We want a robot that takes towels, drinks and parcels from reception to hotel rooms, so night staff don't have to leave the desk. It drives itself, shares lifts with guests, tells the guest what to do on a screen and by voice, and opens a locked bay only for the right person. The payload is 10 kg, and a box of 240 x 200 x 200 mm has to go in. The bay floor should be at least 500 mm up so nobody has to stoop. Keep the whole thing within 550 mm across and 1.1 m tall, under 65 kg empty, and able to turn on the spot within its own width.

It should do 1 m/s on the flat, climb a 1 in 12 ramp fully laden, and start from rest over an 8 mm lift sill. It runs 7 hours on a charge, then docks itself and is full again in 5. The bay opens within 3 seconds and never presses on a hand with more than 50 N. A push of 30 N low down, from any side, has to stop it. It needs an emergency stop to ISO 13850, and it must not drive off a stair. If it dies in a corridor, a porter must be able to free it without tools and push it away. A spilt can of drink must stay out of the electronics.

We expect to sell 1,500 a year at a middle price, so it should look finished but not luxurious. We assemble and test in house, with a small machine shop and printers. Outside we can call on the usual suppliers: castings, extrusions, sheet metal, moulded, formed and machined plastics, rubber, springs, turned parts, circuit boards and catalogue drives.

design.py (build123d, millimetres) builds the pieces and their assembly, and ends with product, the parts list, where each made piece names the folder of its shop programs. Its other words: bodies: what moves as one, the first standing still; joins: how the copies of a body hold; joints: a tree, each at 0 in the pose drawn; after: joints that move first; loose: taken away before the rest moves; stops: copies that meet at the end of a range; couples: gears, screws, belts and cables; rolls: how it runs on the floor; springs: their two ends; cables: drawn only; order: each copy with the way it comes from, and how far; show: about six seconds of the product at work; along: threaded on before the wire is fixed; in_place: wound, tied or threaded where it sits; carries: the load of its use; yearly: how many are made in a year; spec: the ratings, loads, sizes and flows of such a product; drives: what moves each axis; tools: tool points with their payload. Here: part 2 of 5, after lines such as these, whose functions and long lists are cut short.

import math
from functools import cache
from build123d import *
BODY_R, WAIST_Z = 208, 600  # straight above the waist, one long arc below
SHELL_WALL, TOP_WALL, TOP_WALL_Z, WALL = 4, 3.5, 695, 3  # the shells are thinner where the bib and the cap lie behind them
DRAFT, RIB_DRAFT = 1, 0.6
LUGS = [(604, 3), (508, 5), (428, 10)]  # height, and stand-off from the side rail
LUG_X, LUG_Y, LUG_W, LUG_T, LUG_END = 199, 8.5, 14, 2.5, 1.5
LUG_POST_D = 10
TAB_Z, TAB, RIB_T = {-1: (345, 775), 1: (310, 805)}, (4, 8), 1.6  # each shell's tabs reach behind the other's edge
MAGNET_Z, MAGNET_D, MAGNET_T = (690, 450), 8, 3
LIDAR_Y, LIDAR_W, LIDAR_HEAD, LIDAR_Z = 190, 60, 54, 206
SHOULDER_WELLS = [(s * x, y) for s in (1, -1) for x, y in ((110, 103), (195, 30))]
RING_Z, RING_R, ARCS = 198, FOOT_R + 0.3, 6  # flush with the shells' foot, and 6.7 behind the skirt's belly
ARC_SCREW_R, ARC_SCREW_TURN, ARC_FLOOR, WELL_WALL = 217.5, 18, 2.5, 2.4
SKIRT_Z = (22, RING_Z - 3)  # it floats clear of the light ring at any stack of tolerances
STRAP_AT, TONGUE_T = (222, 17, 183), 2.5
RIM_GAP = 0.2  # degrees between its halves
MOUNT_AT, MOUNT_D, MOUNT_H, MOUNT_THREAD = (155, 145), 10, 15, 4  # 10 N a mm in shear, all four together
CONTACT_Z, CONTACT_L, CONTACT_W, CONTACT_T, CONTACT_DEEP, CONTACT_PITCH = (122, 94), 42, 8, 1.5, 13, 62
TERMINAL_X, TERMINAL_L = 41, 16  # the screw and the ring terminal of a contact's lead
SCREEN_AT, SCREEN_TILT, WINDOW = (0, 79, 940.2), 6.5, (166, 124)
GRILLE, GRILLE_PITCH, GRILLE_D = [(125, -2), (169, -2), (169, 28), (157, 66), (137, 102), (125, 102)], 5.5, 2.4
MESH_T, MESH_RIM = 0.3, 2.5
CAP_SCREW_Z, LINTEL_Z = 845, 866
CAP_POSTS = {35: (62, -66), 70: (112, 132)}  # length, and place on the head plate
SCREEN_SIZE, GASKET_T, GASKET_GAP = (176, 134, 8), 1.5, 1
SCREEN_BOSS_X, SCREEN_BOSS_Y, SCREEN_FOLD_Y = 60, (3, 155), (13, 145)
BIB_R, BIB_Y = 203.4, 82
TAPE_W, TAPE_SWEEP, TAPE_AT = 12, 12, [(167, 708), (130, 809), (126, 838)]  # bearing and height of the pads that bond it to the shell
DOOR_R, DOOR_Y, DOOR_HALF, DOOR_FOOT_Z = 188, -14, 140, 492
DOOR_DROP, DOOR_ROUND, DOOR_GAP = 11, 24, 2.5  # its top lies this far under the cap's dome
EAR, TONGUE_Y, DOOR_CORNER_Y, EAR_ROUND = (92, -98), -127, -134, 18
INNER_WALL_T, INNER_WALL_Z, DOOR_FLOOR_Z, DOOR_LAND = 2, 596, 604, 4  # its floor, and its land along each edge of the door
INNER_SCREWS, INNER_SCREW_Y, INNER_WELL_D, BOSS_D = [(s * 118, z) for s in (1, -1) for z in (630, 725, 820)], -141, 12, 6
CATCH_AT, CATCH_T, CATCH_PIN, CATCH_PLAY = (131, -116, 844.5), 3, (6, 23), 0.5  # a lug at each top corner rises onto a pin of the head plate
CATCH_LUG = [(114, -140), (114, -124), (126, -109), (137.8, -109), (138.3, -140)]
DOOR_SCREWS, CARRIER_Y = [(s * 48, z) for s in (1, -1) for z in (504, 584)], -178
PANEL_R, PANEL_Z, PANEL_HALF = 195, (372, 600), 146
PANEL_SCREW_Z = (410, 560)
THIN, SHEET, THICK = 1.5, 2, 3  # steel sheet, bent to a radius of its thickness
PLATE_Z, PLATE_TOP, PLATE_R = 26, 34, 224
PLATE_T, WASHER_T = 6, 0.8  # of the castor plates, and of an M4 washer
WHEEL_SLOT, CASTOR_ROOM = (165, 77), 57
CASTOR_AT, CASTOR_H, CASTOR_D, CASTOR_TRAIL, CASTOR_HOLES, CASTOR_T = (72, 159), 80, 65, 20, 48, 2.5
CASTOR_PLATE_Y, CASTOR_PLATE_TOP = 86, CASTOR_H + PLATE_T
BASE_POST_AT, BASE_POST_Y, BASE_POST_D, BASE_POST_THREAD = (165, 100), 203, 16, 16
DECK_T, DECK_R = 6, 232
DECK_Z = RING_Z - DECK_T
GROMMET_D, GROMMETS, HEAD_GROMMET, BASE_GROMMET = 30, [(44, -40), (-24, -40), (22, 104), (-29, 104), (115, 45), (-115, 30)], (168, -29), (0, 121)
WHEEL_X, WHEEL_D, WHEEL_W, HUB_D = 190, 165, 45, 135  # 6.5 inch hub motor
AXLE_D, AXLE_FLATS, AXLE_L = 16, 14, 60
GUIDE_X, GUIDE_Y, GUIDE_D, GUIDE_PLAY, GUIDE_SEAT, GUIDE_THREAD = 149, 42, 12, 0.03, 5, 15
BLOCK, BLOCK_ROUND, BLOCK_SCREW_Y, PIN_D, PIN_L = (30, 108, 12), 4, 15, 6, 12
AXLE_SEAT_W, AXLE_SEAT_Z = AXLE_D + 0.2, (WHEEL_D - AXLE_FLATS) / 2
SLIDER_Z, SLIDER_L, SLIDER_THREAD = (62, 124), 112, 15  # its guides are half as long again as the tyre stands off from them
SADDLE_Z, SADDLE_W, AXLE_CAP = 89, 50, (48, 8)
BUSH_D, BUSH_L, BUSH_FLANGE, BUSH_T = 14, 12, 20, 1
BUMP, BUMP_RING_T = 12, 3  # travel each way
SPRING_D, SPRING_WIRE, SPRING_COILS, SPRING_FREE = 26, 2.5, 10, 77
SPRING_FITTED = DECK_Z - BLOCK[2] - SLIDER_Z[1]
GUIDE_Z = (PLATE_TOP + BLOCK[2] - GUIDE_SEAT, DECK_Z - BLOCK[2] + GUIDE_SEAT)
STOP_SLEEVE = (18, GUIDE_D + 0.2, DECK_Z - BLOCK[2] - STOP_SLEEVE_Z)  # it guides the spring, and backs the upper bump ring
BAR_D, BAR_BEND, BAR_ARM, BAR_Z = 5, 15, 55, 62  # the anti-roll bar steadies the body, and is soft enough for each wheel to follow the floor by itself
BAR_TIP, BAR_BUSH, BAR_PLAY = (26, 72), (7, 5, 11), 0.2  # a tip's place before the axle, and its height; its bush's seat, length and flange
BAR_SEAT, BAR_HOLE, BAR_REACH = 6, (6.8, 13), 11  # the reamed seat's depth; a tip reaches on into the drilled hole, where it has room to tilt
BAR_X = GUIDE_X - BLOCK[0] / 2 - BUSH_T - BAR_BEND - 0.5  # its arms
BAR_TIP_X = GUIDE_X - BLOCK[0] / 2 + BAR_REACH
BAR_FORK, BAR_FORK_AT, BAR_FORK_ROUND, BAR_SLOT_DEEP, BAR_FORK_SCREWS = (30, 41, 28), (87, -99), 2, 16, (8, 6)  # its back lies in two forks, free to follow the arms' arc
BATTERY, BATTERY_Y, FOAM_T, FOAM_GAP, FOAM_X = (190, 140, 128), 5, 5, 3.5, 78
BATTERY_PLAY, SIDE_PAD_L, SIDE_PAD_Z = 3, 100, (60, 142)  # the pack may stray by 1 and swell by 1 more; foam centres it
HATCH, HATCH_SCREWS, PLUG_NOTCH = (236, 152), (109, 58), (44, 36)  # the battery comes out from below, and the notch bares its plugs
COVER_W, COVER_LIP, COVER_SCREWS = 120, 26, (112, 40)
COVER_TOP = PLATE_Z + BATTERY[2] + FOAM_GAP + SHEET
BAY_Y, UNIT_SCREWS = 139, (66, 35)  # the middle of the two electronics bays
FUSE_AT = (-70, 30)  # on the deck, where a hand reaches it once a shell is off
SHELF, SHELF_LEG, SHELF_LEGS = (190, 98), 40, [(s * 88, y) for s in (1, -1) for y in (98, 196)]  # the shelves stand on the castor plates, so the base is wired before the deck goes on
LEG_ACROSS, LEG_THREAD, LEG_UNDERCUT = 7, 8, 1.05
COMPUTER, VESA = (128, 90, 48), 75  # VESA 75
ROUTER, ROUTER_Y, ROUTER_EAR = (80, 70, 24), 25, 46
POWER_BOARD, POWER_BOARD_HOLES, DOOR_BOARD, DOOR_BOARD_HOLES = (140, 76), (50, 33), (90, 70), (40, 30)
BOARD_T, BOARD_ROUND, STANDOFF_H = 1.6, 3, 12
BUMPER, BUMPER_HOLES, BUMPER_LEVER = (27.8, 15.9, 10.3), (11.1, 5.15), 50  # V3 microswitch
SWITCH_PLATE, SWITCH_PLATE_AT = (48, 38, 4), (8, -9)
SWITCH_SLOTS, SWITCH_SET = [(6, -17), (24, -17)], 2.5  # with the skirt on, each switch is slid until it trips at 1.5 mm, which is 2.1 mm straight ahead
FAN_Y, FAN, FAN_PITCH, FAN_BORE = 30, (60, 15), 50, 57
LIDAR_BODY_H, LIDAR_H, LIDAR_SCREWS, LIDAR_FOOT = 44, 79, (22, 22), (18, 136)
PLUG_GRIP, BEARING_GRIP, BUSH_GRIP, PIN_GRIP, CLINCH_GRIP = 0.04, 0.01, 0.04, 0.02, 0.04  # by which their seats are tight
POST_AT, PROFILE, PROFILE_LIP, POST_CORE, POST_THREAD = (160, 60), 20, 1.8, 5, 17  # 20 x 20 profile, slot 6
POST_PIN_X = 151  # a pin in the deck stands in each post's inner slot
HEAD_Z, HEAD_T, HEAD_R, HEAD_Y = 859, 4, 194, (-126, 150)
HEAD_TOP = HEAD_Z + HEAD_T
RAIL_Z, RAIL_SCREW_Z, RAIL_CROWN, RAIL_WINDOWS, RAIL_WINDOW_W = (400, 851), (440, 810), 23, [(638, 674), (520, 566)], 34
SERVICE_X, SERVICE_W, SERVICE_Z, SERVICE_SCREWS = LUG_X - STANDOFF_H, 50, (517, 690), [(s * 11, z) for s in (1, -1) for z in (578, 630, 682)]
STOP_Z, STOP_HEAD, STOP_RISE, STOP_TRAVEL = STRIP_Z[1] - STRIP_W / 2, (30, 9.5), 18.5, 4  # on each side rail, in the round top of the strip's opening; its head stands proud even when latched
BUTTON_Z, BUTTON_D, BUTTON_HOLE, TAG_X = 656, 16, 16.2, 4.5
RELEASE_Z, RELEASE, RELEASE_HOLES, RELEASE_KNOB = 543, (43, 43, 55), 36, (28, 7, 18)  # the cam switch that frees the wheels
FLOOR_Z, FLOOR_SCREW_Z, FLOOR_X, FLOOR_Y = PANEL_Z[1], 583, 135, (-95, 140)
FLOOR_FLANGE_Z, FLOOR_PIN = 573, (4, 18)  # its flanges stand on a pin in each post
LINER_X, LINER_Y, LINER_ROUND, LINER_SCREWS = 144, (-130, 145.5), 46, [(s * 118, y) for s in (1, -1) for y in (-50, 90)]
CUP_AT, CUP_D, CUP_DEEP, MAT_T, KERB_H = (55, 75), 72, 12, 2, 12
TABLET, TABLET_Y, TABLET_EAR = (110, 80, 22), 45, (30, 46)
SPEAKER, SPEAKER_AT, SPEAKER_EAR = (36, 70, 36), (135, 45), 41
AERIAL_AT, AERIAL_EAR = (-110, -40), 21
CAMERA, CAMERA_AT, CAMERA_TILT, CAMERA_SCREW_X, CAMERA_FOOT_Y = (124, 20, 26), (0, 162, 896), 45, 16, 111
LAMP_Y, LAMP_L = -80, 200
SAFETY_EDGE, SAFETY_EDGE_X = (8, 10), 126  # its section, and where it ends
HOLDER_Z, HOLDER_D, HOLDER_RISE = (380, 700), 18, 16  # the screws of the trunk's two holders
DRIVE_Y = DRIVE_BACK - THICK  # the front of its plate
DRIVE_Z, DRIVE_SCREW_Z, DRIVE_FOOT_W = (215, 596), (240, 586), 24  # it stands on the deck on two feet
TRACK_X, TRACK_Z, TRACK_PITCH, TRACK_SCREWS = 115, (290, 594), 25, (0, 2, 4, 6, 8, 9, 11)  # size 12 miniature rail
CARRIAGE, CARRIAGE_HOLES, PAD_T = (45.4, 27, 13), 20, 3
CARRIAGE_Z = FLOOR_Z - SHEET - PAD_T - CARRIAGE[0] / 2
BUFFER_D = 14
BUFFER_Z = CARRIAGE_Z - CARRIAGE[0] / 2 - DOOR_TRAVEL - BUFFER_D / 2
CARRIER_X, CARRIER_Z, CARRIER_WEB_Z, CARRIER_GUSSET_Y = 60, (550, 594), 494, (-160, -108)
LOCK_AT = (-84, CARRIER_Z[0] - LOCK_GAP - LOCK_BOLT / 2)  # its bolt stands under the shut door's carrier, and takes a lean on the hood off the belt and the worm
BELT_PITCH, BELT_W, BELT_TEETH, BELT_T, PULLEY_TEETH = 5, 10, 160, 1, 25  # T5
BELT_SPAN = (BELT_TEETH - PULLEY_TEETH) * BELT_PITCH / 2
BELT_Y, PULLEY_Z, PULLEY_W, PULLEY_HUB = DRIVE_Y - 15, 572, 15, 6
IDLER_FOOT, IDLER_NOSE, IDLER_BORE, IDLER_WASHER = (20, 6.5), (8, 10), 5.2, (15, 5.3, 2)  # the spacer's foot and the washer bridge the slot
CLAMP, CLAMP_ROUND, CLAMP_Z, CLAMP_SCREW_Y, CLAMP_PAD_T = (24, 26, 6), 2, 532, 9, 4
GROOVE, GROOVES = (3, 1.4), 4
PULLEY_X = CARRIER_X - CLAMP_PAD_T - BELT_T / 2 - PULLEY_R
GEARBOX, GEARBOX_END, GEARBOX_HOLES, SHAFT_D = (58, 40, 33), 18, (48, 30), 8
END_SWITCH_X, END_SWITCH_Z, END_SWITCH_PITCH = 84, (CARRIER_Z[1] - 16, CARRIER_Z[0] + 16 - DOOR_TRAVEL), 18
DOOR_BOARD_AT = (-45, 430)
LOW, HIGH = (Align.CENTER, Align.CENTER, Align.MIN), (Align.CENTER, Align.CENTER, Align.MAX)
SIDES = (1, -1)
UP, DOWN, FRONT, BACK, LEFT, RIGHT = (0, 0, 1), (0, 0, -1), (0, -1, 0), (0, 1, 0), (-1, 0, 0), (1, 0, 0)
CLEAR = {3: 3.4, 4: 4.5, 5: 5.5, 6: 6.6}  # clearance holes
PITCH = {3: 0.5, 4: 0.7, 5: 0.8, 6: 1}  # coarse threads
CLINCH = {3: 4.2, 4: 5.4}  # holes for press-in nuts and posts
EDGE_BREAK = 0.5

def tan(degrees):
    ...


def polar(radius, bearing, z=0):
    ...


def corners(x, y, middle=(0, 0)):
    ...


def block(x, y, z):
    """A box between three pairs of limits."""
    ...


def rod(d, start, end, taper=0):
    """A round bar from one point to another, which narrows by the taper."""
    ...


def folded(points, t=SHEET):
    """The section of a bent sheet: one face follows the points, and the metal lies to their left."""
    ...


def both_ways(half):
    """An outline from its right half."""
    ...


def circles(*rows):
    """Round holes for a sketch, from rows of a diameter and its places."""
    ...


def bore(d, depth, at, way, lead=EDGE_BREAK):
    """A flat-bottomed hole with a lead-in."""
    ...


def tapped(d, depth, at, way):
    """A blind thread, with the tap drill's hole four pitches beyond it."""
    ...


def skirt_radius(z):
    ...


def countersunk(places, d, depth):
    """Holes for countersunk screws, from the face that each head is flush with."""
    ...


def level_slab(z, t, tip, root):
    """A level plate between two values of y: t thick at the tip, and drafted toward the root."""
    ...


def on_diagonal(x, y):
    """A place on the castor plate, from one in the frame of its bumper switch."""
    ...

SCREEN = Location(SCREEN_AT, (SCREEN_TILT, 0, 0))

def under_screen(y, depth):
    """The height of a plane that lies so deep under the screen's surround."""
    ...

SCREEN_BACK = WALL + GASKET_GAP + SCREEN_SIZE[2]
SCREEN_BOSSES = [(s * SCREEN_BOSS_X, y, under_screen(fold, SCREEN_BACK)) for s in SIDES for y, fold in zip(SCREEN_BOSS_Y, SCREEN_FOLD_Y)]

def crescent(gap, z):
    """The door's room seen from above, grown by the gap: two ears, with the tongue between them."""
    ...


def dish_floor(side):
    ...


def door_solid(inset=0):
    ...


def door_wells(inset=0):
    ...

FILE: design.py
def make_door():
    with BuildPart() as door:
        extrude(crescent(0, DOOR_FOOT_Z), amount=400, dir=(0, 0, 1))
        add(door_solid(), mode=Mode.INTERSECT)
        add(door_solid(WALL), mode=Mode.SUBTRACT)
        add([w & door_solid(1) for w in door_wells()])  # the screws lie behind the lower panel
        add(door_wells(WELL_WALL) + [rod(CLEAR[4], (x, CARRIER_Y, z), (x, CARRIER_Y - 5, z)) for x, z in DOOR_SCREWS], mode=Mode.SUBTRACT)
        add([rod(BOSS_D, (x, INNER_SCREW_Y, z), (x, DOOR_Y - DOOR_R, z), -RIB_DRAFT) & door_solid(1) for x, z in INNER_SCREWS])  # bosses for the inner wall
        add([rod(2.4, (x, INNER_SCREW_Y, z), (x, DOOR_Y - DOOR_R, z), RIB_DRAFT) & door_solid(WALL + 0.1) for x, z in INNER_SCREWS], mode=Mode.SUBTRACT)
    return door.part


def catch_lugs():
    """The plan of the door's two catch lugs."""
    with BuildSketch() as lugs:
        Polygon(*CATCH_LUG[::-1], align=None)
        fillet(lugs.vertices().group_by(Axis.Y)[-1], 4)
        mirror(about=Plane.YZ)
    return lugs.sketch


def inner_wells(inset=0):
    """Each ends in a socket, 1 deep, for a boss of the door."""
    return [rod(INNER_WELL_D - 2 * inset, (x, INNER_SCREW_Y + (inset or -1), z), (x, EAR[1], z), -DRAFT) for x, z in INNER_SCREWS]


def inner_wall_blank():
    """It closes the door to a box: it is bonded under the hood, along both edges and round its floor, and screwed to six bosses"""
    front = DOOR_Y - DOOR_R
    with BuildPart() as lugs:
        extrude(catch_lugs(), amount=HEAD_Z, dir=UP)
        add(level_slab(CATCH_AT[2], CATCH_T - 0.4, EAR[1], front), mode=Mode.INTERSECT)
        extrude(crescent(-1, INNER_WALL_Z), amount=400, dir=UP, mode=Mode.SUBTRACT)
    with BuildPart() as wall:
        add([level_slab(DOOR_FLOOR_Z, RIB_T - 0.4, front, EAR[1]), *inner_wells()])
        extrude(crescent(-1, INNER_WALL_Z), amount=400, dir=UP, mode=Mode.INTERSECT)
        with BuildSketch(Plane.XY.offset(INNER_WALL_Z)):
            add(crescent(0, 0))
            with BuildSketch(mode=Mode.SUBTRACT):
                add(crescent(-INNER_WALL_T, 0))
                Polygon(*both_ways([(DOOR_HALF - DOOR_LAND - v * tan(DRAFT), DOOR_CORNER_Y + v) for v in (-120, 50)]), align=None, mode=Mode.INTERSECT)
        extrude(amount=400)
        add(lugs.part)
        add(door_solid(WALL), mode=Mode.INTERSECT)
        add(inner_wells(INNER_WALL_T), mode=Mode.SUBTRACT)
        add([rod(d, (x, INNER_SCREW_Y - 1, z), (x, INNER_SCREW_Y + deep, z)) for x, z in INNER_SCREWS for d, deep in ((BOSS_D + 0.4, 0), (CLEAR[3], INNER_WALL_T))], mode=Mode.SUBTRACT)
    return wall.part


def catch_holes():
    return [(CATCH_PIN[0] + 2 * CATCH_PLAY, Vector(s * CATCH_AT[0], CATCH_AT[1], CATCH_AT[2] + CATCH_T / 2)) for s in SIDES]


def make_door_inner_wall():
    with BuildPart() as wall:
        add(inner_wall_blank())
        add([rod(d, at + UP, at - (0, 0, CATCH_T + 1)) for d, at in catch_holes()], mode=Mode.SUBTRACT)
    return wall.part


def panel_solid(inset, z):
    """The lower panel's section: a bow with two legs that reach back to the door drive's plate."""
    with BuildPart() as solid:
        with BuildSketch(Plane.XY.offset(z[0])):
            with Locations((0, DOOR_Y)):
                Circle(PANEL_R - inset)
            wide = PANEL_HALF - inset
            Polygon((wide + 1.4, DRIVE_Y + inset), (-wide - 1.4, DRIVE_Y + inset), (1.4 - wide, -230), (wide - 1.4, -230), align=None, mode=Mode.INTERSECT)
        extrude(amount=z[1] - z[0])
    return solid.part


def make_lower_panel():
    with BuildPart() as panel:
        add(panel_solid(0, PANEL_Z))
        for s in SIDES:  # feet
            add([block((s * PANEL_HALF, s * (POST_AT[0] + 8)), (DRIVE_Y - WALL, DRIVE_Y), (z - 10, z + 10)) for z in PANEL_SCREW_Z])
            add([rod(CLEAR[4], (s * POST_AT[0], DRIVE_Y, z), (s * POST_AT[0], DRIVE_Y - WALL, z)) for z in PANEL_SCREW_Z], mode=Mode.SUBTRACT)
        add([panel_solid(WALL, PANEL_Z), block((-200, 200), (DOOR_CORNER_Y, 0), (PANEL_Z[1] - 12, 620))], mode=Mode.SUBTRACT)
    return panel.part


def liner_solid(inset=0):
    with BuildPart() as solid:
        for z in (FLOOR_Z + inset, HEAD_Z - 0.5 + inset):
            wider = (z - FLOOR_Z) * tan(DRAFT) - inset
            with BuildSketch(Plane.XY.offset(z)) as outline:
                Polygon(*both_ways([(LINER_X + wider, -160 - inset), (LINER_X + wider, LINER_Y[1] + wider)]), align=None)
                fillet(outline.vertices().group_by(Axis.Y)[-1], LINER_ROUND + wider)
        loft(ruled=True)
        fillet(solid.edges().group_by(Axis.Z)[0].sort_by(Axis.Y)[1:], 6 - inset)
        add([rod(CUP_D + 2 * (WALL - inset), (s * CUP_AT[0], CUP_AT[1], FLOOR_Z + inset), (s * CUP_AT[0], CUP_AT[1], FLOOR_Z + inset - CUP_DEEP), 5) for s in SIDES])
    return solid.part


def liner_screws():
    return [((x, y, FLOOR_Z + WALL), (0, 0, 1)) for x, y in LINER_SCREWS]


def door_way(gap, z):
    """What the door and its catch lugs sweep, seen from above and grown by the gap."""
    with BuildSketch() as plan:
        add([crescent(0, 0), catch_lugs()])
        offset(amount=gap)
    return plan.sketch.face().moved(Pos(0, 0, z))


def kerb_face(gap, lean, heights):
    """The door's room, grown by the gap at the liner's floor, with faces that lean by that angle."""
    return Solid.make_loft([door_way(gap + (z - FLOOR_Z) * tan(lean), z).outer_wire() for z in heights], ruled=True)


def make_liner():
    """A tub, with a kerb along the door that keeps a spilt drink in it."""
    top = FLOOR_Z + WALL + KERB_H
    with BuildPart() as liner:
        add(liner_solid())
        add(liner_solid(WALL) - kerb_face(DOOR_GAP + WALL, -DRAFT, (FLOOR_Z, top)), mode=Mode.SUBTRACT)
        add(kerb_face(DOOR_GAP, DRAFT, (FLOOR_Z - 1, top)), mode=Mode.SUBTRACT)
        with BuildSketch(Plane.YZ):
            Polygon((LINER_Y[0], FLOOR_Z - 1), (LINER_Y[0] + 3, HEAD_Z), (-200, HEAD_Z), (-200, FLOOR_Z - 1), align=None)
        extrude(amount=200, both=True, mode=Mode.SUBTRACT)
        add(countersunk(liner_screws(), 3, WALL), mode=Mode.SUBTRACT)
    return liner.part


def make_mat():
    with BuildPart() as mat:
        with BuildSketch() as plan:
            edge = WALL + 4
            Polygon(*both_ways([(LINER_X - edge, LINER_Y[0] + edge), (LINER_X - edge, LINER_Y[1] - edge)]), align=None)
            fillet(plan.vertices().group_by(Axis.Y)[-1], LINER_ROUND - edge)
            add(door_way(DOOR_GAP + WALL + 1, 0), mode=Mode.SUBTRACT)
            add(circles((CUP_D + 2, [(s * CUP_AT[0], CUP_AT[1]) for s in SIDES])), mode=Mode.SUBTRACT)
        extrude(amount=MAT_T)
    return mat.part


def make_screen_gasket():
    with BuildPart() as gasket:
        with BuildSketch():
            RectangleRounded(*SCREEN_SIZE[:2], 2)
            RectangleRounded(WINDOW[0] + 1, WINDOW[1] + 1, 2, mode=Mode.SUBTRACT)
        extrude(amount=GASKET_T)
    return gasket.part


def make_charge_contact():
    with BuildPart() as contact:
        with BuildSketch():
            add(folded(both_ways([(TERMINAL_X + 4.5, CONTACT_DEEP - CONTACT_T), (CONTACT_L / 2, CONTACT_DEEP - CONTACT_T), (CONTACT_L / 2, 0)])[::-1], CONTACT_T))
        extrude(amount=CONTACT_W / 2, both=True)
        add([rod(d, (x, 0, 0), (x, CONTACT_DEEP, 0)) for d, x in ((3.2, -CONTACT_PITCH / 2), (3.2, CONTACT_PITCH / 2), (3, TERMINAL_X))], mode=Mode.SUBTRACT)
    return contact.part


def make_skirt_strap():
    with BuildPart() as strap:
        with BuildSketch():
            RectangleRounded(10, 2 * STRAP_AT[1] + 12, 2)
            add(circles((3, [(0, s * STRAP_AT[1]) for s in SIDES])), mode=Mode.SUBTRACT)
        extrude(amount=THICK)
    return strap.part


# ================================================================ Base frame

BASE_POSTS = [*corners(*BASE_POST_AT), (0, BASE_POST_Y), (0, -BASE_POST_Y)]
BLOCK_SCREWS, BLOCK_PINS = corners(GUIDE_X, BLOCK_SCREW_Y), [(s * GUIDE_X, 0) for s in SIDES]
CASTOR_SCREWS = [p for at in corners(*CASTOR_AT) for p in corners(CASTOR_HOLES / 2, CASTOR_HOLES / 2, at)]
BUMPER_HOLE_PAIR = [on_diagonal(j * BUMPER_HOLES[0], -j * BUMPER_HOLES[1]) for j in SIDES]
BUMPER_SCREWS = [at for p in BUMPER_HOLE_PAIR for at in corners(p.X, p.Y)]
SWITCH_SCREWS = [at for p in (on_diagonal(*slot) for slot in SWITCH_SLOTS) for at in corners(p.X, p.Y)]
BAR_SCREWS = [(s * BAR_FORK_AT[0] + j * BAR_FORK_SCREWS[0], BAR_FORK_AT[1] + BAR_FORK_SCREWS[1]) for s in SIDES for j in SIDES]
FUSE_SCREWS, POST_PINS = [(FUSE_AT[0], FUSE_AT[1] + s * UNIT_SCREWS[1]) for s in SIDES], corners(POST_PIN_X, POST_AT[1])
SHELF_FEET = [(x, s * y) for s in SIDES for x, y in SHELF_LEGS]
ARC_SCREWS = [polar(ARC_SCREW_R, k * 360 / ARCS + s * ARC_SCREW_TURN) for k in range(ARCS) for s in SIDES]
FAN_SCREWS = corners(FAN_PITCH / 2, FAN_PITCH / 2, (0, FAN_Y))
LIDAR_FEET = [(s * LIDAR_FOOT[0], LIDAR_FOOT[1]) for s in SIDES]
ROUTER_SCREWS = [(s * ROUTER_EAR, ROUTER_Y) for s in SIDES]


def make_bottom_plate():
    with BuildPart() as plate:
        with BuildSketch() as plan:
            Circle(PLATE_R)
            for x, y in corners(*CASTOR_AT):
                with Locations(Location((x, y), math.degrees(math.atan2(y, x))) * Pos(CASTOR_ROOM, 0)):
                    SlotCenterToCenter(2 * CASTOR_ROOM, 2 * CASTOR_ROOM, mode=Mode.SUBTRACT)
            with Locations(*[(s * (WHEEL_SLOT[0] + 50), 0) for s in SIDES]):
                RectangleRounded(100, 2 * WHEEL_SLOT[1], 4, mode=Mode.SUBTRACT)
            fillet([v for v in plan.vertices() if math.hypot(v.X, v.Y) > PLATE_R - 0.1], 4)
            with Locations((0, BATTERY_Y)):
                RectangleRounded(BATTERY[0] + 2 * BATTERY_PLAY, BATTERY[1] + 2 * BATTERY_PLAY, 4, mode=Mode.SUBTRACT)
            with Locations((0, BATTERY_Y + BATTERY[1] / 2)):
                RectangleRounded(PLUG_NOTCH[0], 2 * PLUG_NOTCH[1], 8, mode=Mode.SUBTRACT)
            add(circles((CLEAR[6], BASE_POSTS + BLOCK_SCREWS), (PIN_D + 0.2, BLOCK_PINS), (CLEAR[4], corners(*MOUNT_AT)),
                        (5, corners(*COVER_SCREWS, (0, BATTERY_Y)) + corners(*HATCH_SCREWS, (0, BATTERY_Y)) + BAR_SCREWS)), mode=Mode.SUBTRACT)
        extrude(amount=PLATE_TOP - PLATE_Z)
    return plate.part


def make_battery_hatch():
    with BuildPart() as hatch:
        with BuildSketch():
            RectangleRounded(*HATCH, 8)
            with Locations((0, BATTERY[1] / 2)):  # it covers the plugs too
                RectangleRounded(PLUG_NOTCH[0] + 6, 2 * PLUG_NOTCH[1] + 6, 8)
            add(circles((CLEAR[5], corners(*HATCH_SCREWS))), mode=Mode.SUBTRACT)
        extrude(amount=THICK)
    return hatch.part


def make_castor_plate():
    with BuildPart() as plate:
        with BuildSketch() as plan:
            Circle(PLATE_R)
            with Locations((0, CASTOR_PLATE_Y + PLATE_R / 2)):
                Rectangle(2 * PLATE_R, PLATE_R, mode=Mode.INTERSECT)
            fillet(plan.vertices(), 8)
            add(circles((CLEAR[6], BASE_POSTS), (6, CASTOR_SCREWS), (4, corners(*UNIT_SCREWS, (0, BAY_Y)) + SWITCH_SCREWS + SHELF_LEGS),
                        (GROMMET_D, [BASE_GROMMET])), mode=Mode.SUBTRACT)
        extrude(amount=PLATE_T)
    return plate.part


def sleeve(outside, inside, length):
    with BuildPart() as part:
        Cylinder(outside / 2, length, align=LOW)
        chamfer(part.edges().filter_by(GeomType.CIRCLE), EDGE_BREAK)
        Hole(inside / 2)
    return part.part

def tapped_post(d, length, depth):
    with BuildPart() as post:
        Cylinder(d / 2, length, align=LOW)
        chamfer(post.edges().filter_by(GeomType.CIRCLE), EDGE_BREAK)
        add(tapped(6, depth, (0, 0, 0), UP) + tapped(6, depth, (0, 0, length), DOWN), mode=Mode.SUBTRACT)
    return post.part


def make_spacer():
    return sleeve(BASE_POST_D, CLEAR[6], CASTOR_H - PLATE_TOP)


def make_base_post():
    return tapped_post(BASE_POST_D, DECK_Z - CASTOR_PLATE_TOP, BASE_POST_THREAD)


def make_deck():
    with BuildPart() as deck:
        with BuildSketch():
            Circle(DECK_R)
            add(circles((CLEAR[6], BASE_POSTS + BLOCK_SCREWS + corners(*POST_AT)), (PIN_D + 0.2, BLOCK_PINS), (GROMMET_D, GROMMETS), (FAN_BORE, [(0, FAN_Y)]),
                        (PIN_D - PIN_GRIP, POST_PINS), (4, ARC_SCREWS + SHOULDER_WELLS + FAN_SCREWS + LIDAR_FEET + FUSE_SCREWS)), mode=Mode.SUBTRACT)
            add(circles((10, SWITCH_SCREWS)), mode=Mode.SUBTRACT)  # a key reaches the bumper switches' plates
        extrude(amount=DECK_T)
    return deck.part


def make_battery_cover():
    inside, top, lip = BATTERY[0] / 2 + FOAM_GAP, COVER_TOP - PLATE_TOP - SHEET, BATTERY[1] / 2 + FOAM_GAP
    with BuildPart() as cover:
        with BuildSketch(Plane.XZ):
            add(folded(both_ways([(COVER_SCREWS[0] + 10, 0), (inside, 0), (inside, top)])[::-1]))
        extrude(amount=COVER_W / 2, both=True)
        with BuildSketch(Plane.YZ):
            add(folded(both_ways([(lip, top - COVER_LIP), (lip, top)])[::-1]))
        extrude(amount=COVER_W / 2, both=True)
        with Locations(*corners(*COVER_SCREWS)):
            Hole(CLEAR[5] / 2)
        with Locations(*[(x, y - BATTERY_Y) for x, y in ROUTER_SCREWS]):
            Hole(CLINCH[3] / 2)
    return cover.part


def make_shelf():
    legs = [(x, y - BAY_Y) for x, y in SHELF_LEGS]
    with BuildPart() as shelf:
        with BuildSketch():
            RectangleRounded(*SHELF, 5)
            for x, y in legs[1::2]:  # ears; the leads climb between them
                SlotCenterPoint((x, SHELF[1] / 2), (x, y), SHELF[0] - 2 * abs(x))
            add(circles((CLEAR[4], legs + corners(VESA / 2, VESA / 2)), (CLINCH[3], corners(*POWER_BOARD_HOLES))), mode=Mode.SUBTRACT)
        extrude(amount=-SHEET)
    return shelf.part


def make_switch_plate():
    with BuildPart() as plate:
        with BuildSketch():
            with Locations(SWITCH_PLATE_AT):
                RectangleRounded(*SWITCH_PLATE[:2], 3)
            with Locations(*SWITCH_SLOTS):
                SlotCenterToCenter(2 * SWITCH_SET, CLEAR[4], rotation=90, mode=Mode.SUBTRACT)
            add(circles((3, [(s * BUMPER_HOLES[0], -s * BUMPER_HOLES[1]) for s in SIDES])), mode=Mode.SUBTRACT)
        extrude(amount=SWITCH_PLATE[2])
    return plate.part


def make_lidar_bracket():
    back, middle = LIDAR_Y - LIDAR_W / 2, LIDAR_Z + LIDAR_SCREWS[1] - RING_Z
    with BuildPart() as bracket:
        with BuildSketch(Plane.YZ):
            add(folded([(LIDAR_FOOT[1] - 9, 0), (back, 0), (back, middle + 16)]))
        extrude(amount=LIDAR_W / 2, both=True)
        with Locations(*LIDAR_FEET):
            Hole(CLEAR[4] / 2)
        with BuildSketch(Plane.XZ.offset(-back)):
            add(circles((18, [(0, middle)]), (CLEAR[3], [(s * LIDAR_SCREWS[0], middle) for s in SIDES])))
        extrude(amount=SHEET, mode=Mode.SUBTRACT)
    return bracket.part


def bare_board(size, holes):
    with BuildPart() as board:
        with BuildSketch():
            RectangleRounded(*size, BOARD_ROUND)
            add(circles((3.2, corners(*holes))), mode=Mode.SUBTRACT)
        extrude(amount=BOARD_T)
    return board.part


def make_power_board():
    return bare_board(POWER_BOARD, POWER_BOARD_HOLES)


def make_door_board():
    return bare_board(DOOR_BOARD, DOOR_BOARD_HOLES)


# ================================================================ Suspension

def make_guide_block():
    """The rods' seats are in its top; the upper block hangs the other way up."""
    with BuildPart() as part:
        with BuildSketch():
            RectangleRounded(*BLOCK[:2], BLOCK_ROUND)
            add(circles((PIN_D - PIN_GRIP, [(0, 0)]), (6, [(0, s * BLOCK_SCREW_Y) for s in SIDES])), mode=Mode.SUBTRACT)
        extrude(amount=BLOCK[2])
        for s in SIDES:
            add(bore(GUIDE_D, GUIDE_SEAT, (0, s * GUIDE_Y, BLOCK[2]), DOWN) + countersunk([((0, s * GUIDE_Y, 0), DOWN)], 6, BLOCK[2]), mode=Mode.SUBTRACT)
        add(bore(PIN_D - PIN_GRIP, 1, (0, 0, 0), UP), mode=Mode.SUBTRACT)
    return part.part


def make_guide_rod():
    return tapped_post(GUIDE_D - GUIDE_PLAY, GUIDE_Z[1] - GUIDE_Z[0], GUIDE_THREAD)


def make_stop_sleeve():
    return sleeve(*STOP_SLEEVE)


def make_slider():
    height, saddle, seat = (z - SLIDER_Z[0] for z in (SLIDER_Z[1], SADDLE_Z, AXLE_SEAT_Z))
    with BuildPart() as slider:
        with BuildSketch():
            RectangleRounded(BLOCK[0], SLIDER_L, BLOCK_ROUND)
        extrude(amount=height)
        add([block((-BLOCK[0], BLOCK[0]), (-wide / 2, wide / 2), (z, height)) for wide, z in ((SADDLE_W, saddle), (AXLE_SEAT_W, seat))], mode=Mode.SUBTRACT)
        for s in SIDES:
            add(bore(BUSH_D, height, (0, s * GUIDE_Y, height), DOWN, BUSH_T) + bore(BUSH_D, 2, (0, s * GUIDE_Y, 0), UP, BUSH_T), mode=Mode.SUBTRACT)
            add(tapped(6, SLIDER_THREAD, (0, s * BLOCK_SCREW_Y, saddle), DOWN), mode=Mode.SUBTRACT)
            tip = Vector(-BLOCK[0] / 2, s * BAR_TIP[0], BAR_TIP[1] - SLIDER_Z[0])  # one for each side of the robot
            add([*bore(BAR_BUSH[0], BAR_SEAT, tip, RIGHT), rod(BAR_HOLE[0], tip, tip + Vector(RIGHT) * BAR_HOLE[1])], mode=Mode.SUBTRACT)
    return slider.part


def make_roll_bar():
    """It lies flat here, with its tips on the x axis."""
    with BuildPart() as bar:
        with BuildLine():
            FilletPolyline(*both_ways([(BAR_TIP_X, 0), (BAR_X, 0), (BAR_X, -BAR_ARM)]), radius=BAR_BEND)
        with BuildSketch(Plane.YZ.offset(BAR_TIP_X)):
            Circle(BAR_D / 2)
        sweep()
        chamfer(bar.faces().filter_by(GeomType.PLANE).edges(), EDGE_BREAK)
    return bar.part


def make_bar_fork():
    """It lies on its back here: y is the height over the bottom plate."""
    length, height, deep = BAR_FORK
    with BuildPart() as fork:
        with BuildSketch():
            RectangleRounded(length, height, BAR_FORK_ROUND, align=(Align.CENTER, Align.MIN))
        extrude(amount=deep)
        with Locations((0, BAR_Z - PLATE_TOP, deep)):
            Box(length, BAR_D + BAR_PLAY, BAR_SLOT_DEEP, align=HIGH, mode=Mode.SUBTRACT)
        chamfer(fork.edges().filter_by(Axis.X).group_by(Axis.Z)[-1].sort_by(Axis.Y)[1:3], EDGE_BREAK)
        add([rod(CLEAR[5], *((s * BAR_FORK_SCREWS[0], y, BAR_FORK_SCREWS[1]) for y in (0, height))) for s in SIDES], mode=Mode.SUBTRACT)
    return fork.part


def make_axle_cap():
    with BuildPart() as cap:
        with BuildSketch():
            RectangleRounded(BLOCK[0], AXLE_CAP[0], BLOCK_ROUND)
            add(circles((CLEAR[6], [(0, s * BLOCK_SCREW_Y) for s in SIDES])), mode=Mode.SUBTRACT)
        extrude(amount=AXLE_CAP[1])
    return cap.part


def ring(outside, inside, height):
    with BuildPart() as part:
        Cylinder(outside / 2, height, align=LOW)
        Hole(inside / 2)
    return part.part


def make_bump_ring():
    return ring(STOP_SLEEVE[0] + 1, GUIDE_D - 0.3, BUMP_RING_T)


def make_spring():
    return ring(SPRING_D, SPRING_D - 2 * SPRING_WIRE, SPRING_FITTED)


# ================================================================ Upper frame

POST_IN, POST_OUT = POST_AT[0] - PROFILE / 2, POST_AT[0] + PROFILE / 2
SLOT_FLOOR, FLOOR_PIN_Z = 4.4, FLOOR_FLANGE_Z - FLOOR_PIN[0] / 2  # the slots' floors, from a post's axis
TABLET_SCREWS = corners(*TABLET_EAR, (0, TABLET_Y))[::3]
SPEAKER_SCREWS = [(s * SPEAKER_AT[0], SPEAKER_AT[1] + j * SPEAKER_EAR) for s in SIDES for j in SIDES]
AERIAL_SCREWS = [(AERIAL_AT[0] + s * AERIAL_EAR, AERIAL_AT[1]) for s in SIDES]
CAP_POST_FEET = [(s * x, y) for x, y in CAP_POSTS.values() for s in SIDES]
CATCH_PINS = [(s * CATCH_AT[0], CATCH_AT[1]) for s in SIDES]
RELEASE_SCREWS = corners(RELEASE_HOLES / 2, RELEASE_HOLES / 2, (0, RELEASE_Z))
CAMERA_FEET = [(s * CAMERA_SCREW_X, CAMERA_FOOT_Y) for s in SIDES]
CAMERA_PLACE = Location(CAMERA_AT, (-90 - CAMERA_TILT, 0, 0))  # its back; it looks along its z


def profile_section():
    face, lip = PROFILE / 2, PROFILE / 2 - PROFILE_LIP
    slot = [(3.1, face), (3.1, lip), (5.5, lip), (5.5, 6.5), (3.4, SLOT_FLOOR)]
    side = [(face - 1, face), *both_ways(slot), (1 - face, face)]
    return [(round(p.X, 3), round(p.Y, 3)) for a in range(0, 360, 90) for p in (Vector(q).rotate(Axis.Z, a) for q in side)]


def make_upper_post():
    length = HEAD_Z - RING_Z
    with BuildPart() as post:
        with BuildSketch():
            Polygon(*profile_section(), align=None)
            Circle(POST_CORE / 2, mode=Mode.SUBTRACT)
        extrude(amount=length)
        add([rod(6, (0, 0, 0), (0, 0, POST_THREAD)), rod(6, (0, 0, length), (0, 0, length - POST_THREAD))], mode=Mode.SUBTRACT)
        add(rod(FLOOR_PIN[0] - PIN_GRIP, *((s * PROFILE / 2, 0, FLOOR_PIN_Z - RING_Z) for s in SIDES)), mode=Mode.SUBTRACT)
    return post.part


def make_side_rail():
    """It carries the shells, the cap and an emergency stop; the side strip clings to it."""
    crown, edge = LUG_X - SHEET, POST_AT[1] + PROFILE / 2
    foot = RAIL_CROWN + crown - POST_OUT
    with BuildPart() as rail:
        with BuildSketch(Plane.XY.offset(RAIL_Z[0])):
            add(folded([(x, y) for y, x in both_ways([(edge, POST_OUT), (foot, POST_OUT), (RAIL_CROWN, crown)])]))
        extrude(amount=RAIL_Z[1] - RAIL_Z[0])
        add([block((POST_OUT, POST_OUT + SHEET), (s * (foot + 5), s * edge), (RAIL_Z[1], HEAD_Z)) for s in SIDES])  # they butt under the head plate, which sets its height
        with BuildSketch(Plane.YZ):
            for low, high in RAIL_WINDOWS:  # the power button stands in one, the release knob in the other
                with Locations((0, (low + high) / 2)):
                    RectangleRounded(RAIL_WINDOW_W, high - low, 6)
            add(circles((CLEAR[4], [(s * POST_AT[1], z) for s in SIDES for z in RAIL_SCREW_Z]), (CLINCH[4], [(s * LUG_Y, z) for s in SIDES for z, _ in LUGS]),
                        (CLINCH[3], [(s * LUG_Y, CAP_SCREW_Z) for s in SIDES] + SERVICE_SCREWS), (BUTTON_HOLE, [(0, STOP_Z)])))
        extrude(amount=LUG_X, mode=Mode.SUBTRACT)
    return rail.part


def make_service_plate():
    with BuildPart() as plate:
        with BuildSketch(Plane.YZ.offset(-SERVICE_X)):
            with Locations((0, sum(SERVICE_Z) / 2)):
                RectangleRounded(SERVICE_W, SERVICE_Z[1] - SERVICE_Z[0], 5)
            add(circles((BUTTON_HOLE, [(0, BUTTON_Z)]), (RELEASE_KNOB[0] + 2, [(0, RELEASE_Z)]), (CLEAR[3], SERVICE_SCREWS), (CLEAR[4], RELEASE_SCREWS)), mode=Mode.SUBTRACT)
        extrude(amount=SHEET)
    return plate.part


def make_floor_plate():
    flange = POST_AT[1] + 8
    with BuildPart() as plate:
        with BuildSketch(Plane.XZ):
            add(folded(both_ways([(POST_IN, FLOOR_FLANGE_Z), (POST_IN, FLOOR_Z)])))
        extrude(amount=flange, both=True)
        with BuildSketch(Plane.XY.offset(FLOOR_Z)) as plan:
            root = POST_IN - 2 * SHEET - 1
            Polygon(*both_ways([(FLOOR_X, FLOOR_Y[0]), (FLOOR_X, -flange), (root, -flange), (root, flange), (FLOOR_X, flange), (FLOOR_X, FLOOR_Y[1])]), align=None)
            fillet([v for v in plan.vertices() if abs(v.X) < FLOOR_X + 1 and abs(v.Y) < flange + 1], 8)
            fillet(plan.vertices().group_by(Axis.Y)[-1], 40)
            fillet(plan.vertices().group_by(Axis.Y)[0], 5)
        extrude(amount=-SHEET)
        with BuildSketch(Plane.XY.offset(FLOOR_Z)):
            add(circles((CUP_D + 2 * WALL + 2, [(s * CUP_AT[0], CUP_AT[1]) for s in SIDES]), (CLINCH[3], LINER_SCREWS)))
        extrude(amount=-SHEET, mode=Mode.SUBTRACT)
        add([rod(CLEAR[4], (-POST_IN, s * POST_AT[1], FLOOR_SCREW_Z), (POST_IN, s * POST_AT[1], FLOOR_SCREW_Z)) for s in SIDES], mode=Mode.SUBTRACT)
    return plate.part


def make_head_plate():
    with BuildPart() as plate:
        with BuildSketch():
            Circle(HEAD_R)
            Polygon(*both_ways([(HEAD_R, y) for y in HEAD_Y]), align=None, mode=Mode.INTERSECT)
            add(crescent(DOOR_GAP + 0.5, 0), mode=Mode.SUBTRACT)
            add(circles((CLEAR[6], corners(*POST_AT)), (GROMMET_D, [HEAD_GROMMET]), (6.5, [(LAMP_L / 2 - 6, LAMP_Y)]), (CLEAR[4], CAP_POST_FEET),
                        (3, TABLET_SCREWS + SPEAKER_SCREWS + AERIAL_SCREWS + CAMERA_FEET), (4, CATCH_PINS)), mode=Mode.SUBTRACT)
        extrude(amount=HEAD_T)
    return plate.part


def make_camera_bracket():
    _, y, z = CAMERA_AT
    with BuildPart() as bracket:
        with BuildSketch(Plane.YZ):
            add(folded([(CAMERA_FOOT_Y - 8, HEAD_TOP), (y - (z - HEAD_TOP) / tan(CAMERA_TILT), HEAD_TOP), (y + 7, z + 7 * tan(CAMERA_TILT))]))
        extrude(amount=CAMERA_SCREW_X + 8, both=True)
        add([rod(CLEAR[3], (x, foot, HEAD_TOP), (x, foot, HEAD_TOP + SHEET)) for x, foot in CAMERA_FEET], mode=Mode.SUBTRACT)
        add([rod(CLEAR[3], (s * CAMERA_SCREW_X, 0, 1), (s * CAMERA_SCREW_X, 0, -3)).moved(CAMERA_PLACE) for s in SIDES], mode=Mode.SUBTRACT)
    return bracket.part


def make_screen_bracket():
    low, high = (under_screen(y, SCREEN_BACK) for y in SCREEN_FOLD_Y)
    with BuildPart() as bracket:
        with BuildSketch(Plane.YZ):
            add(folded([(SCREEN_BOSS_Y[1] + 5, high), (SCREEN_FOLD_Y[1], high), (SCREEN_FOLD_Y[0], low), (SCREEN_BOSS_Y[0] - 5, low)], THIN))
        extrude(amount=SCREEN_BOSS_X + 8, both=True)
        add([rod(3.2, (x, y, z), (x, y, z - THIN)) for x, y, z in SCREEN_BOSSES], mode=Mode.SUBTRACT)
        with BuildSketch(Plane(SCREEN)):
            RectangleRounded(96, 96, 10)
            add(circles((CLEAR[3], [(s * SCREEN_BOSS_X, 0) for s in SIDES])))
        extrude(amount=-20, mode=Mode.SUBTRACT)
    return bracket.part


# ================================================================ Door drive

CARRIAGE_Y = DRIVE_Y - CARRIAGE[2]
TRACK_HOLES = [sum(TRACK_Z) / 2 + (k - 5.5) * TRACK_PITCH for k in range(12)]
TRACK_SEATS = [(s * TRACK_X, TRACK_HOLES[k]) for s in SIDES for k in TRACK_SCREWS]
CARRIAGE_SEATS = [p for s in SIDES for p in corners(CARRIAGE_HOLES / 2, CARRIAGE_HOLES / 2, (s * TRACK_X, CARRIAGE_Z))]
GEARBOX_SEATS = corners(GEARBOX_HOLES[0] / 2, GEARBOX_HOLES[1] / 2, (PULLEY_X + GEARBOX_END - GEARBOX[0] / 2, PULLEY_Z))
END_SWITCH_SEATS = [(END_SWITCH_X, z + s * END_SWITCH_PITCH / 2) for z in END_SWITCH_Z for s in SIDES]
BUFFER_SEATS = [(s * TRACK_X, BUFFER_Z) for s in SIDES]
DOOR_BOARD_SEATS = corners(*DOOR_BOARD_HOLES, DOOR_BOARD_AT)


def make_drive_plate():
    """It lies flat here: y is the height."""
    with BuildPart() as plate:
        with BuildSketch():
            with Locations((0, sum(DRIVE_Z) / 2)):
                RectangleRounded(2 * POST_OUT, DRIVE_Z[1] - DRIVE_Z[0], 5)
            with Locations(*[(s * TRACK_X, DRIVE_Z[0]) for s in SIDES]):
                RectangleRounded(DRIVE_FOOT_W, 2 * (DRIVE_Z[0] - RING_Z), 3)
            with Locations((DOOR_BOARD_AT[0], 310)):
                RectangleRounded(90, 120, 10, mode=Mode.SUBTRACT)
            with Locations((PULLEY_X, PULLEY_Z - BELT_SPAN)):  # the idler is set here to tighten the belt
                SlotCenterToCenter(8, 5.3, rotation=90, mode=Mode.SUBTRACT)
            add(circles((CLEAR[4], GEARBOX_SEATS + [(s * POST_AT[0], z) for s in SIDES for z in DRIVE_SCREW_Z + PANEL_SCREW_Z]), (14, [(PULLEY_X, PULLEY_Z)]), (BUTTON_D + 0.2, [LOCK_AT]),
                        (6.5, [(END_SWITCH_X, z) for z in END_SWITCH_Z]), (3, TRACK_SEATS + END_SWITCH_SEATS + BUFFER_SEATS), (CLINCH[3], DOOR_BOARD_SEATS)), mode=Mode.SUBTRACT)
        extrude(amount=THICK)
    return plate.part


def make_door_carrier():
    low, high = CLAMP_Z - CLAMP[0] / 2, CLAMP_Z + CLAMP[0] / 2
    with BuildPart() as carrier:
        with BuildSketch(Plane.XY.offset(CARRIER_WEB_Z)):
            add(folded(both_ways([(TRACK_X + 16, CARRIAGE_Y), (CARRIER_X, CARRIAGE_Y), (CARRIER_X, CARRIER_Y + THICK)]), THICK))
        extrude(amount=CARRIER_Z[1] - CARRIER_WEB_Z)
        with BuildSketch(Plane.YZ):  # gussets lead from its feet to the deep web that carries the door
            Polygon((CARRIER_GUSSET_Y[0], CARRIER_WEB_Z), (0, CARRIER_WEB_Z), (0, CARRIER_Z[0]), (CARRIER_GUSSET_Y[1], CARRIER_Z[0]), align=None)
        extrude(amount=POST_OUT, both=True, mode=Mode.SUBTRACT)
        with BuildSketch(Plane.YZ.offset(CARRIER_X)) as tail:  # it reaches down to the belt
            back, neck = BELT_Y + CLAMP[1] / 2, CARRIAGE_Y - 9
            Polygon((CARRIER_GUSSET_Y[0], CARRIER_Z[0]), (CARRIER_GUSSET_Y[0], low), (back, low), (back, high), (neck, high), (neck, CARRIER_Z[0]), align=None)
            fillet(tail.vertices().filter_by_position(Axis.Y, low - 1, high + 1), 2)
            add(circles((3, [(BELT_Y + s * CLAMP_SCREW_Y, CLAMP_Z) for s in SIDES])), mode=Mode.SUBTRACT)
        extrude(amount=THICK)
        with BuildSketch(Plane.XZ):
            add(circles((CLEAR[3], CARRIAGE_SEATS), (CLINCH[4], DOOR_SCREWS)))
        extrude(amount=-CARRIER_Y, mode=Mode.SUBTRACT)
    return carrier.part


def make_idler_spacer():
    with BuildPart() as spacer:
        for d, length in (IDLER_FOOT, IDLER_NOSE):
            Cylinder(d / 2, length, align=LOW)
        Hole(IDLER_BORE / 2)
    return spacer.part


def clamp_outline():
    with BuildSketch() as outline:
        RectangleRounded(*CLAMP[:2], CLAMP_ROUND)
        add(circles((CLEAR[3], [(0, s * CLAMP_SCREW_Y) for s in SIDES])), mode=Mode.SUBTRACT)
    return outline.sketch


def make_belt_pad():
    with BuildPart() as pad:
        extrude(clamp_outline(), amount=CLAMP_PAD_T)
    return pad.part


def make_belt_jaw():
    with BuildPart() as jaw:
        extrude(clamp_outline(), amount=CLAMP[2])
        with Locations((0, 0, CLAMP[2])):
            with GridLocations(BELT_PITCH, 0, GROOVES, 1):  # for the belt's teeth
                Box(GROOVE[0], CLAMP[1], GROOVE[1], align=HIGH, mode=Mode.SUBTRACT)
    return jaw.part


# ================================================================ Bought parts

HEADS = {"ISO4762": {3: (5.5, 3), 5: (8.5, 5), 6: (10, 6)}, "ISO7380": {3: (5.7, 1.65), 4: (7.6, 2.2), 5: (9.5, 2.75), 6: (10.5, 3.3)},
         "ISO10642": {3: (6.72, 1.86), 6: (13.44, 3.72)}, "TAPPING": {2.2: (4.2, 1.8), 2.9: (5.5, 2.4)}, "WAFER": {4: (8, 0.9)}}


@cache
def make_screw(standard, d, length):
    head, high = HEADS.get(standard, {}).get(d, (d, 0))
    r, rim = d / 2, head / 2
    top = {"ISO4762": [(r, 0), (rim, 0), (rim, 0.9 * high), (0.9 * rim, high)], "ISO10642": [(r, -high), (rim, 0)], "ISO4026": [(r, 0)]}.get(
        standard, [(r, 0), (rim, 0), (rim, 0.2 * high), (0.8 * rim, 0.65 * high), (0.45 * rim, high)])
    with BuildPart() as screw:
        with BuildSketch(Plane.XZ):
            Polygon((0, -length), (0.8 * r, -length), (r, 0.2 * r - length), *top, (0, top[-1][1]), align=None)
        revolve(axis=Axis.Z)
        with BuildSketch(Plane.XY.offset(top[-1][1])):
            RegularPolygon(0.33 * d, 6)
        extrude(amount=-0.35 * d, mode=Mode.SUBTRACT)
    return screw.part


def hexagon(across, bore_d, height):
    with BuildPart() as nut:
        with BuildSketch():
            RegularPolygon(across / 2, 6, major_radius=False)
            Circle(bore_d / 2, mode=Mode.SUBTRACT)
        extrude(amount=height)
    return nut.part


def make_cap_post(length):
    with BuildPart() as post:
        add([hexagon(7, 4, length), rod(4, (0, 0, 8), (0, 0, length - 8))])
    return post.part


def make_shelf_leg():
    with BuildPart() as leg:
        Cylinder(0.59 * LEG_ACROSS, SHELF_LEG, align=LOW)
        chamfer(leg.edges().filter_by(GeomType.CIRCLE), 0.08 * LEG_ACROSS)
        with BuildSketch():
            RegularPolygon(LEG_ACROSS / 2, 6, major_radius=False, rotation=30)
        extrude(amount=SHELF_LEG, mode=Mode.INTERSECT)
        with Locations((0, 0, SHELF_LEG)):
            Hole(4 / 2, LEG_THREAD)
        Cylinder(4 / 2 - 0.65 * PITCH[4], LEG_UNDERCUT, align=HIGH)
        add(rod(4, (0, 0, -LEG_UNDERCUT), (0, 0, -LEG_THREAD)))
        chamfer(leg.edges().group_by(Axis.Z)[0], 0.6 * PITCH[4])
    return leg.part


def make_catch_pin():
    d, length = CATCH_PIN
    with BuildPart() as pin:
        add([hexagon(8, 4, 3), rod(4, (0, 0, -HEAD_T), (0, 0, 3)), rod(d, (0, 0, 3), (0, 0, length - d)), rod(d, (0, 0, length - d), (0, 0, length), 20)])
    return pin.part


def make_lock_nut():
    with BuildPart() as nut:
        add([hexagon(8, 5, 4.7), rod(7.5, (0, 0, 4.7), (0, 0, 6.2), 20)])
        Hole(5 / 2)
    return nut.part


def make_clinch_nut(d):
    across, height = {3: (6.3, 1.5), 4: (7.9, 2)}[d]
    with BuildPart() as nut:
        add([rod(across, (0, 0, 0), (0, 0, height)), rod(CLINCH[d], (0, 0, 0), (0, 0, -0.9))])
        Hole(d / 2)
    return nut.part


def make_lug_post(length):
    with BuildPart() as post:
        add([rod(LUG_POST_D, (0, 0, 0), (0, 0, length)), rod(CLINCH[4] + CLINCH_GRIP, (0, 0, 0), (0, 0, -SHEET))])
        Hole(4 / 2)
    return post.part


def make_ring_terminal():
    with BuildPart() as terminal:
        with BuildSketch():
            Circle(3.3)
            with Locations((3, 0)):
                Rectangle(6, 3.4)
            Circle(3.2 / 2, mode=Mode.SUBTRACT)
        extrude(amount=WASHER_T)
        add(rod(4.2, (5, 0, 2.1), (TERMINAL_L, 0, 2.1)))
    return terminal.part


def make_speaker_mesh():
    """It lies behind a speaker's holes, and keeps drinks out."""
    with BuildPart() as mesh:
        with BuildSketch():
            floor = dish_floor(1).offset(-WALL)
            Polygon(*[tuple(floor.to_local_coords(floor.intersect(Axis((x, y, 0), UP))))[:2] for x, y in GRILLE], align=None)
            offset(amount=MESH_RIM)
        extrude(amount=MESH_T / 2, both=True)
    return mesh.part


def make_safety_edge():
    """A rubber profile with a contact strip in it, along the head plate's edge that the door's hood passes."""
    with BuildPart() as edge:
        with BuildSketch():
            add(crescent(DOOR_GAP + 0.5 + SAFETY_EDGE[0], 0))
            add(crescent(DOOR_GAP + 0.5, 0), mode=Mode.SUBTRACT)
            with Locations((0, DOOR_CORNER_Y)):
                Rectangle(2 * SAFETY_EDGE_X, 100, mode=Mode.INTERSECT)
        extrude(amount=-SAFETY_EDGE[1])
    return edge.part


def make_tape_pad():
    with BuildPart() as pad:
        with BuildSketch(Plane.XZ.rotated((0, 0, -90 - TAPE_SWEEP / 2))):
            Polygon(*[(r, s * TAPE_W / 2) for r, s in ((BIB_R, -1), (BODY_R - TOP_WALL, -1), (BODY_R - TOP_WALL, 1), (BIB_R, 1))], align=None)
        revolve(axis=Axis.Z, revolution_arc=TAPE_SWEEP)
    return pad.part


def make_cable_holder():
    """Its screw is at the origin, and its ring lies further up the post."""
    x, y = HEAD_GROMMET[0] - POST_AT[0], HEAD_GROMMET[1] + POST_AT[1] - PROFILE / 2
    with BuildPart() as holder:
        with BuildSketch(Plane.XY.offset(HOLDER_RISE - 4)):
            Polygon((-3, 0), (3, 0), (x + 3, y), (x - 3, y), align=None)
            add(circles((HOLDER_D + 4, [(x, y)])))
            add(circles((HOLDER_D, [(x, y)])), mode=Mode.SUBTRACT)
        extrude(amount=8)
        add(block((-7, 7), (0, THICK), (-7, HOLDER_RISE + 4)))
        add(rod(CLEAR[4], (0, 0, 0), (0, THICK, 0)), mode=Mode.SUBTRACT)
    return holder.part

def make_hammer_nut():
    with BuildPart() as nut:
        with BuildSketch(Plane.YZ.offset(-3.5)):
            Polygon(*both_ways([(2.9, 1.3), (2.9, 0), (5, 0), (5, -2.1), (4, -3.1)]), align=None)
        extrude(amount=11)
        with Locations((5, 0, SLOT_FLOOR + PROFILE_LIP - PROFILE / 2 + 1.25)):  # its sprung ball bears on the slot's floor, so it stays where it is put
            Sphere(1.25)
        Hole(4 / 2)
    return nut.part


def make_pin(d=PIN_D, length=PIN_L):
    with BuildPart() as pin:
        Cylinder(d / 2, length, align=LOW)
        chamfer(pin.edges().filter_by(GeomType.CIRCLE), d / 10)
    return pin.part


def make_magnet():
    return rod(MAGNET_D, (0, 0, 0), (0, 0, MAGNET_T))


def make_bush(seat=BUSH_D, length=BUSH_L, flange=BUSH_FLANGE, inside=GUIDE_D):
    with BuildPart() as bush:
        Cylinder((seat + BUSH_GRIP) / 2, length - BUSH_T, align=HIGH)
        chamfer(bush.edges().group_by(Axis.Z)[0], 0.5)
        Cylinder(flange / 2, BUSH_T, align=LOW)
        Hole(inside / 2)
    return bush.part


def make_rubber_mount():
    with BuildPart() as mount:
        Cylinder(MOUNT_D / 2, MOUNT_H, align=LOW)
        add([rod(4, (0, 0, 0), (0, 0, MOUNT_THREAD)), rod(4, (0, 0, MOUNT_H), (0, 0, MOUNT_H - MOUNT_THREAD))], mode=Mode.SUBTRACT)
    return mount.part


def make_grommet(panel, d=GROMMET_D):
    with BuildPart() as grommet:
        Cylinder(d / 2 + 3.5, 2.2, align=LOW)
        fillet(grommet.edges().filter_by(GeomType.CIRCLE), 0.8)
        add(rod(d + 1.6, (0, 0, -panel), (0, 0, -panel - 3), 25))
        Cylinder(d / 2, panel, align=HIGH)
        Hole(d / 2 - 3)
    return grommet.part


def make_rim():
    """A U section of rubber along the lower edge of a skirt half."""
    foot, top = SKIRT_Z[0], SKIRT_Z[0] + 4
    low, high = skirt_radius(foot), skirt_radius(top)
    with BuildPart() as rim:
        with BuildSketch(Plane.XZ.rotated((0, 0, RIM_GAP / 2))) as section:
            Polygon((low + 1.5, foot - 3), (high + 1.5, top), (high, top), (low, foot), (low - WALL, foot), (high - WALL, top), (high - WALL - 1.5, top), (low - WALL - 2, foot - 3), align=None)
            fillet(section.vertices().group_by(Axis.Y)[0], 2)
        revolve(axis=Axis.Z, revolution_arc=180 - RIM_GAP)
    return rim.part


def make_foam_pad():
    return block((-10, 10), (-COVER_W / 2, COVER_W / 2), (0, FOAM_GAP))


def make_side_pad():
    """Its bevelled lower edge leads the battery in."""
    with BuildPart() as pad:
        Box(SIDE_PAD_L, 20, FOAM_GAP, align=LOW)
        chamfer(pad.edges().group_by(Axis.Z)[-1].sort_by(Axis.Y)[0], BATTERY_PLAY)
    return pad.part


def make_stop_pad():
    return rod(10, (0, 0, 0), (0, 0, -PAD_T), 15)


def make_buffer():
    with BuildPart() as buffer:
        Cylinder(BUFFER_D / 2, 12, align=LOW)
        with Locations((0, 0, 12)):
            CounterBoreHole(3.2 / 2, 6.5 / 2, 7)
    return buffer.part


def make_brush_strip():
    with BuildPart() as strip:
        with BuildSketch(Plane.XZ.rotated((0, 0, -130))):
            Polygon((DOOR_R + 0.3, 0), (PANEL_R - WALL, 0), (PANEL_R - WALL, 7), (DOOR_R + 0.3, 7), align=None)
        revolve(axis=Axis.Z, revolution_arc=80)
    return strip.part


# ---- Wheels

def make_hub_stator():
    inner = GUIDE_X + BLOCK[0] / 2 - WHEEL_X
    with BuildPart() as stator:
        with BuildSketch():
            Circle(58)
            with PolarLocations(51, 27):  # the windings' slots
                Rectangle(16, 4, mode=Mode.SUBTRACT)
        extrude(amount=13, both=True)
        add([rod(AXLE_D, (0, 0, -AXLE_L), (0, 0, 18)), rod(22, (0, 0, inner), (0, 0, 0))])
        add([block((-10, 10), (s * AXLE_FLATS / 2, s * 10), (-AXLE_L, inner)) for s in SIDES], mode=Mode.SUBTRACT)
        add(rod(7, (0, 0, -AXLE_L), (0, 0, 10 - AXLE_L)), mode=Mode.SUBTRACT)  # the lead leaves here
    return stator.part


def make_hub_rotor():
    rim, half = HUB_D / 2, WHEEL_W / 2
    with BuildPart() as rotor:
        with BuildSketch(Plane.XZ):
            Polygon((11.05, -half), (22, -half), (26, 3 - half), (rim - 8, 3 - half), (rim - 6, 1 - half), (rim, 1 - half), (rim, half - 1), (rim - 6, half - 1), (rim - 8, half - 3),
                    (26, half - 3), (22, half), (0, half), (0, 18.5), (AXLE_D / 2 + 0.05, 18.5), (AXLE_D / 2 + 0.05, 13.1), (18, 13.1), (18, 16), (rim - 5, 16), (rim - 5, 13),
                    (58.6, 13), (58.6, -13), (rim - 5, -13), (rim - 5, -16), (18, -16), (18, -13.1), (11.05, -13.1), align=None)
        revolve(axis=Axis.Z)
    return rotor.part


def make_tyre():
    with BuildPart() as tyre:
        with BuildSketch(Plane.XZ) as section:
            Polygon((HUB_D / 2, -WHEEL_W / 2), (WHEEL_D / 2, -WHEEL_W / 2), (WHEEL_D / 2, WHEEL_W / 2), (HUB_D / 2, WHEEL_W / 2), align=None)
            fillet(section.vertices().group_by(Axis.X)[-1], 10)
            with Locations((WHEEL_D / 2, 6), (WHEEL_D / 2, -6)):
                Rectangle(4, 2.5, mode=Mode.SUBTRACT)
        revolve(axis=Axis.Z)
    return tyre.part


CASTOR_AXLE = (0, -CASTOR_TRAIL, CASTOR_D / 2 - CASTOR_H)


def make_castor_top():
    with BuildPart() as top:
        with BuildSketch():
            RectangleRounded(60, 60, 5)
            add(circles((6.2, corners(CASTOR_HOLES / 2, CASTOR_HOLES / 2))), mode=Mode.SUBTRACT)
        extrude(amount=-CASTOR_T)
        add([rod(36, (0, 0, -CASTOR_T), (0, 0, -5.9)), rod(8, (0, 0, -CASTOR_T), (0, 0, -12.1)), rod(12, (0, 0, -12.1), (0, 0, -14))])  # ball race and king pin
    return top.part


def make_castor_fork():
    _, y, z = CASTOR_AXLE
    with BuildPart() as fork:
        with BuildSketch(Plane.YZ):
            Polygon((20, -10), (20, -17), (y + 5, z - 8), (y - 8, z - 8), (-20, -10), align=None)
        extrude(amount=14.5, both=True)
        add(block((-12.5, 12.5), (-60, 60), (-12, -CASTOR_H)), mode=Mode.SUBTRACT)
        add([rod(40, (0, 0, -10), (0, 0, -6)), rod(6, (-19, y, z), (19, y, z))])
        add([rod(10, (s * 14.5, y, z), (s * 18, y, z)) for s in SIDES])
        add(rod(8.2, (0, 0, 0), (0, 0, -13)), mode=Mode.SUBTRACT)
    return fork.part


def make_castor_wheel():
    with BuildPart() as wheel:
        Cylinder(CASTOR_D / 2, 20)
        fillet(wheel.edges().filter_by(GeomType.CIRCLE), 3)
        add([rod(CASTOR_D - 16, (0, 0, s * 10), (0, 0, s * 5)) for s in SIDES], mode=Mode.SUBTRACT)
        Cylinder(7.4, 24.6)
        Hole(3.1)
    return wheel.part
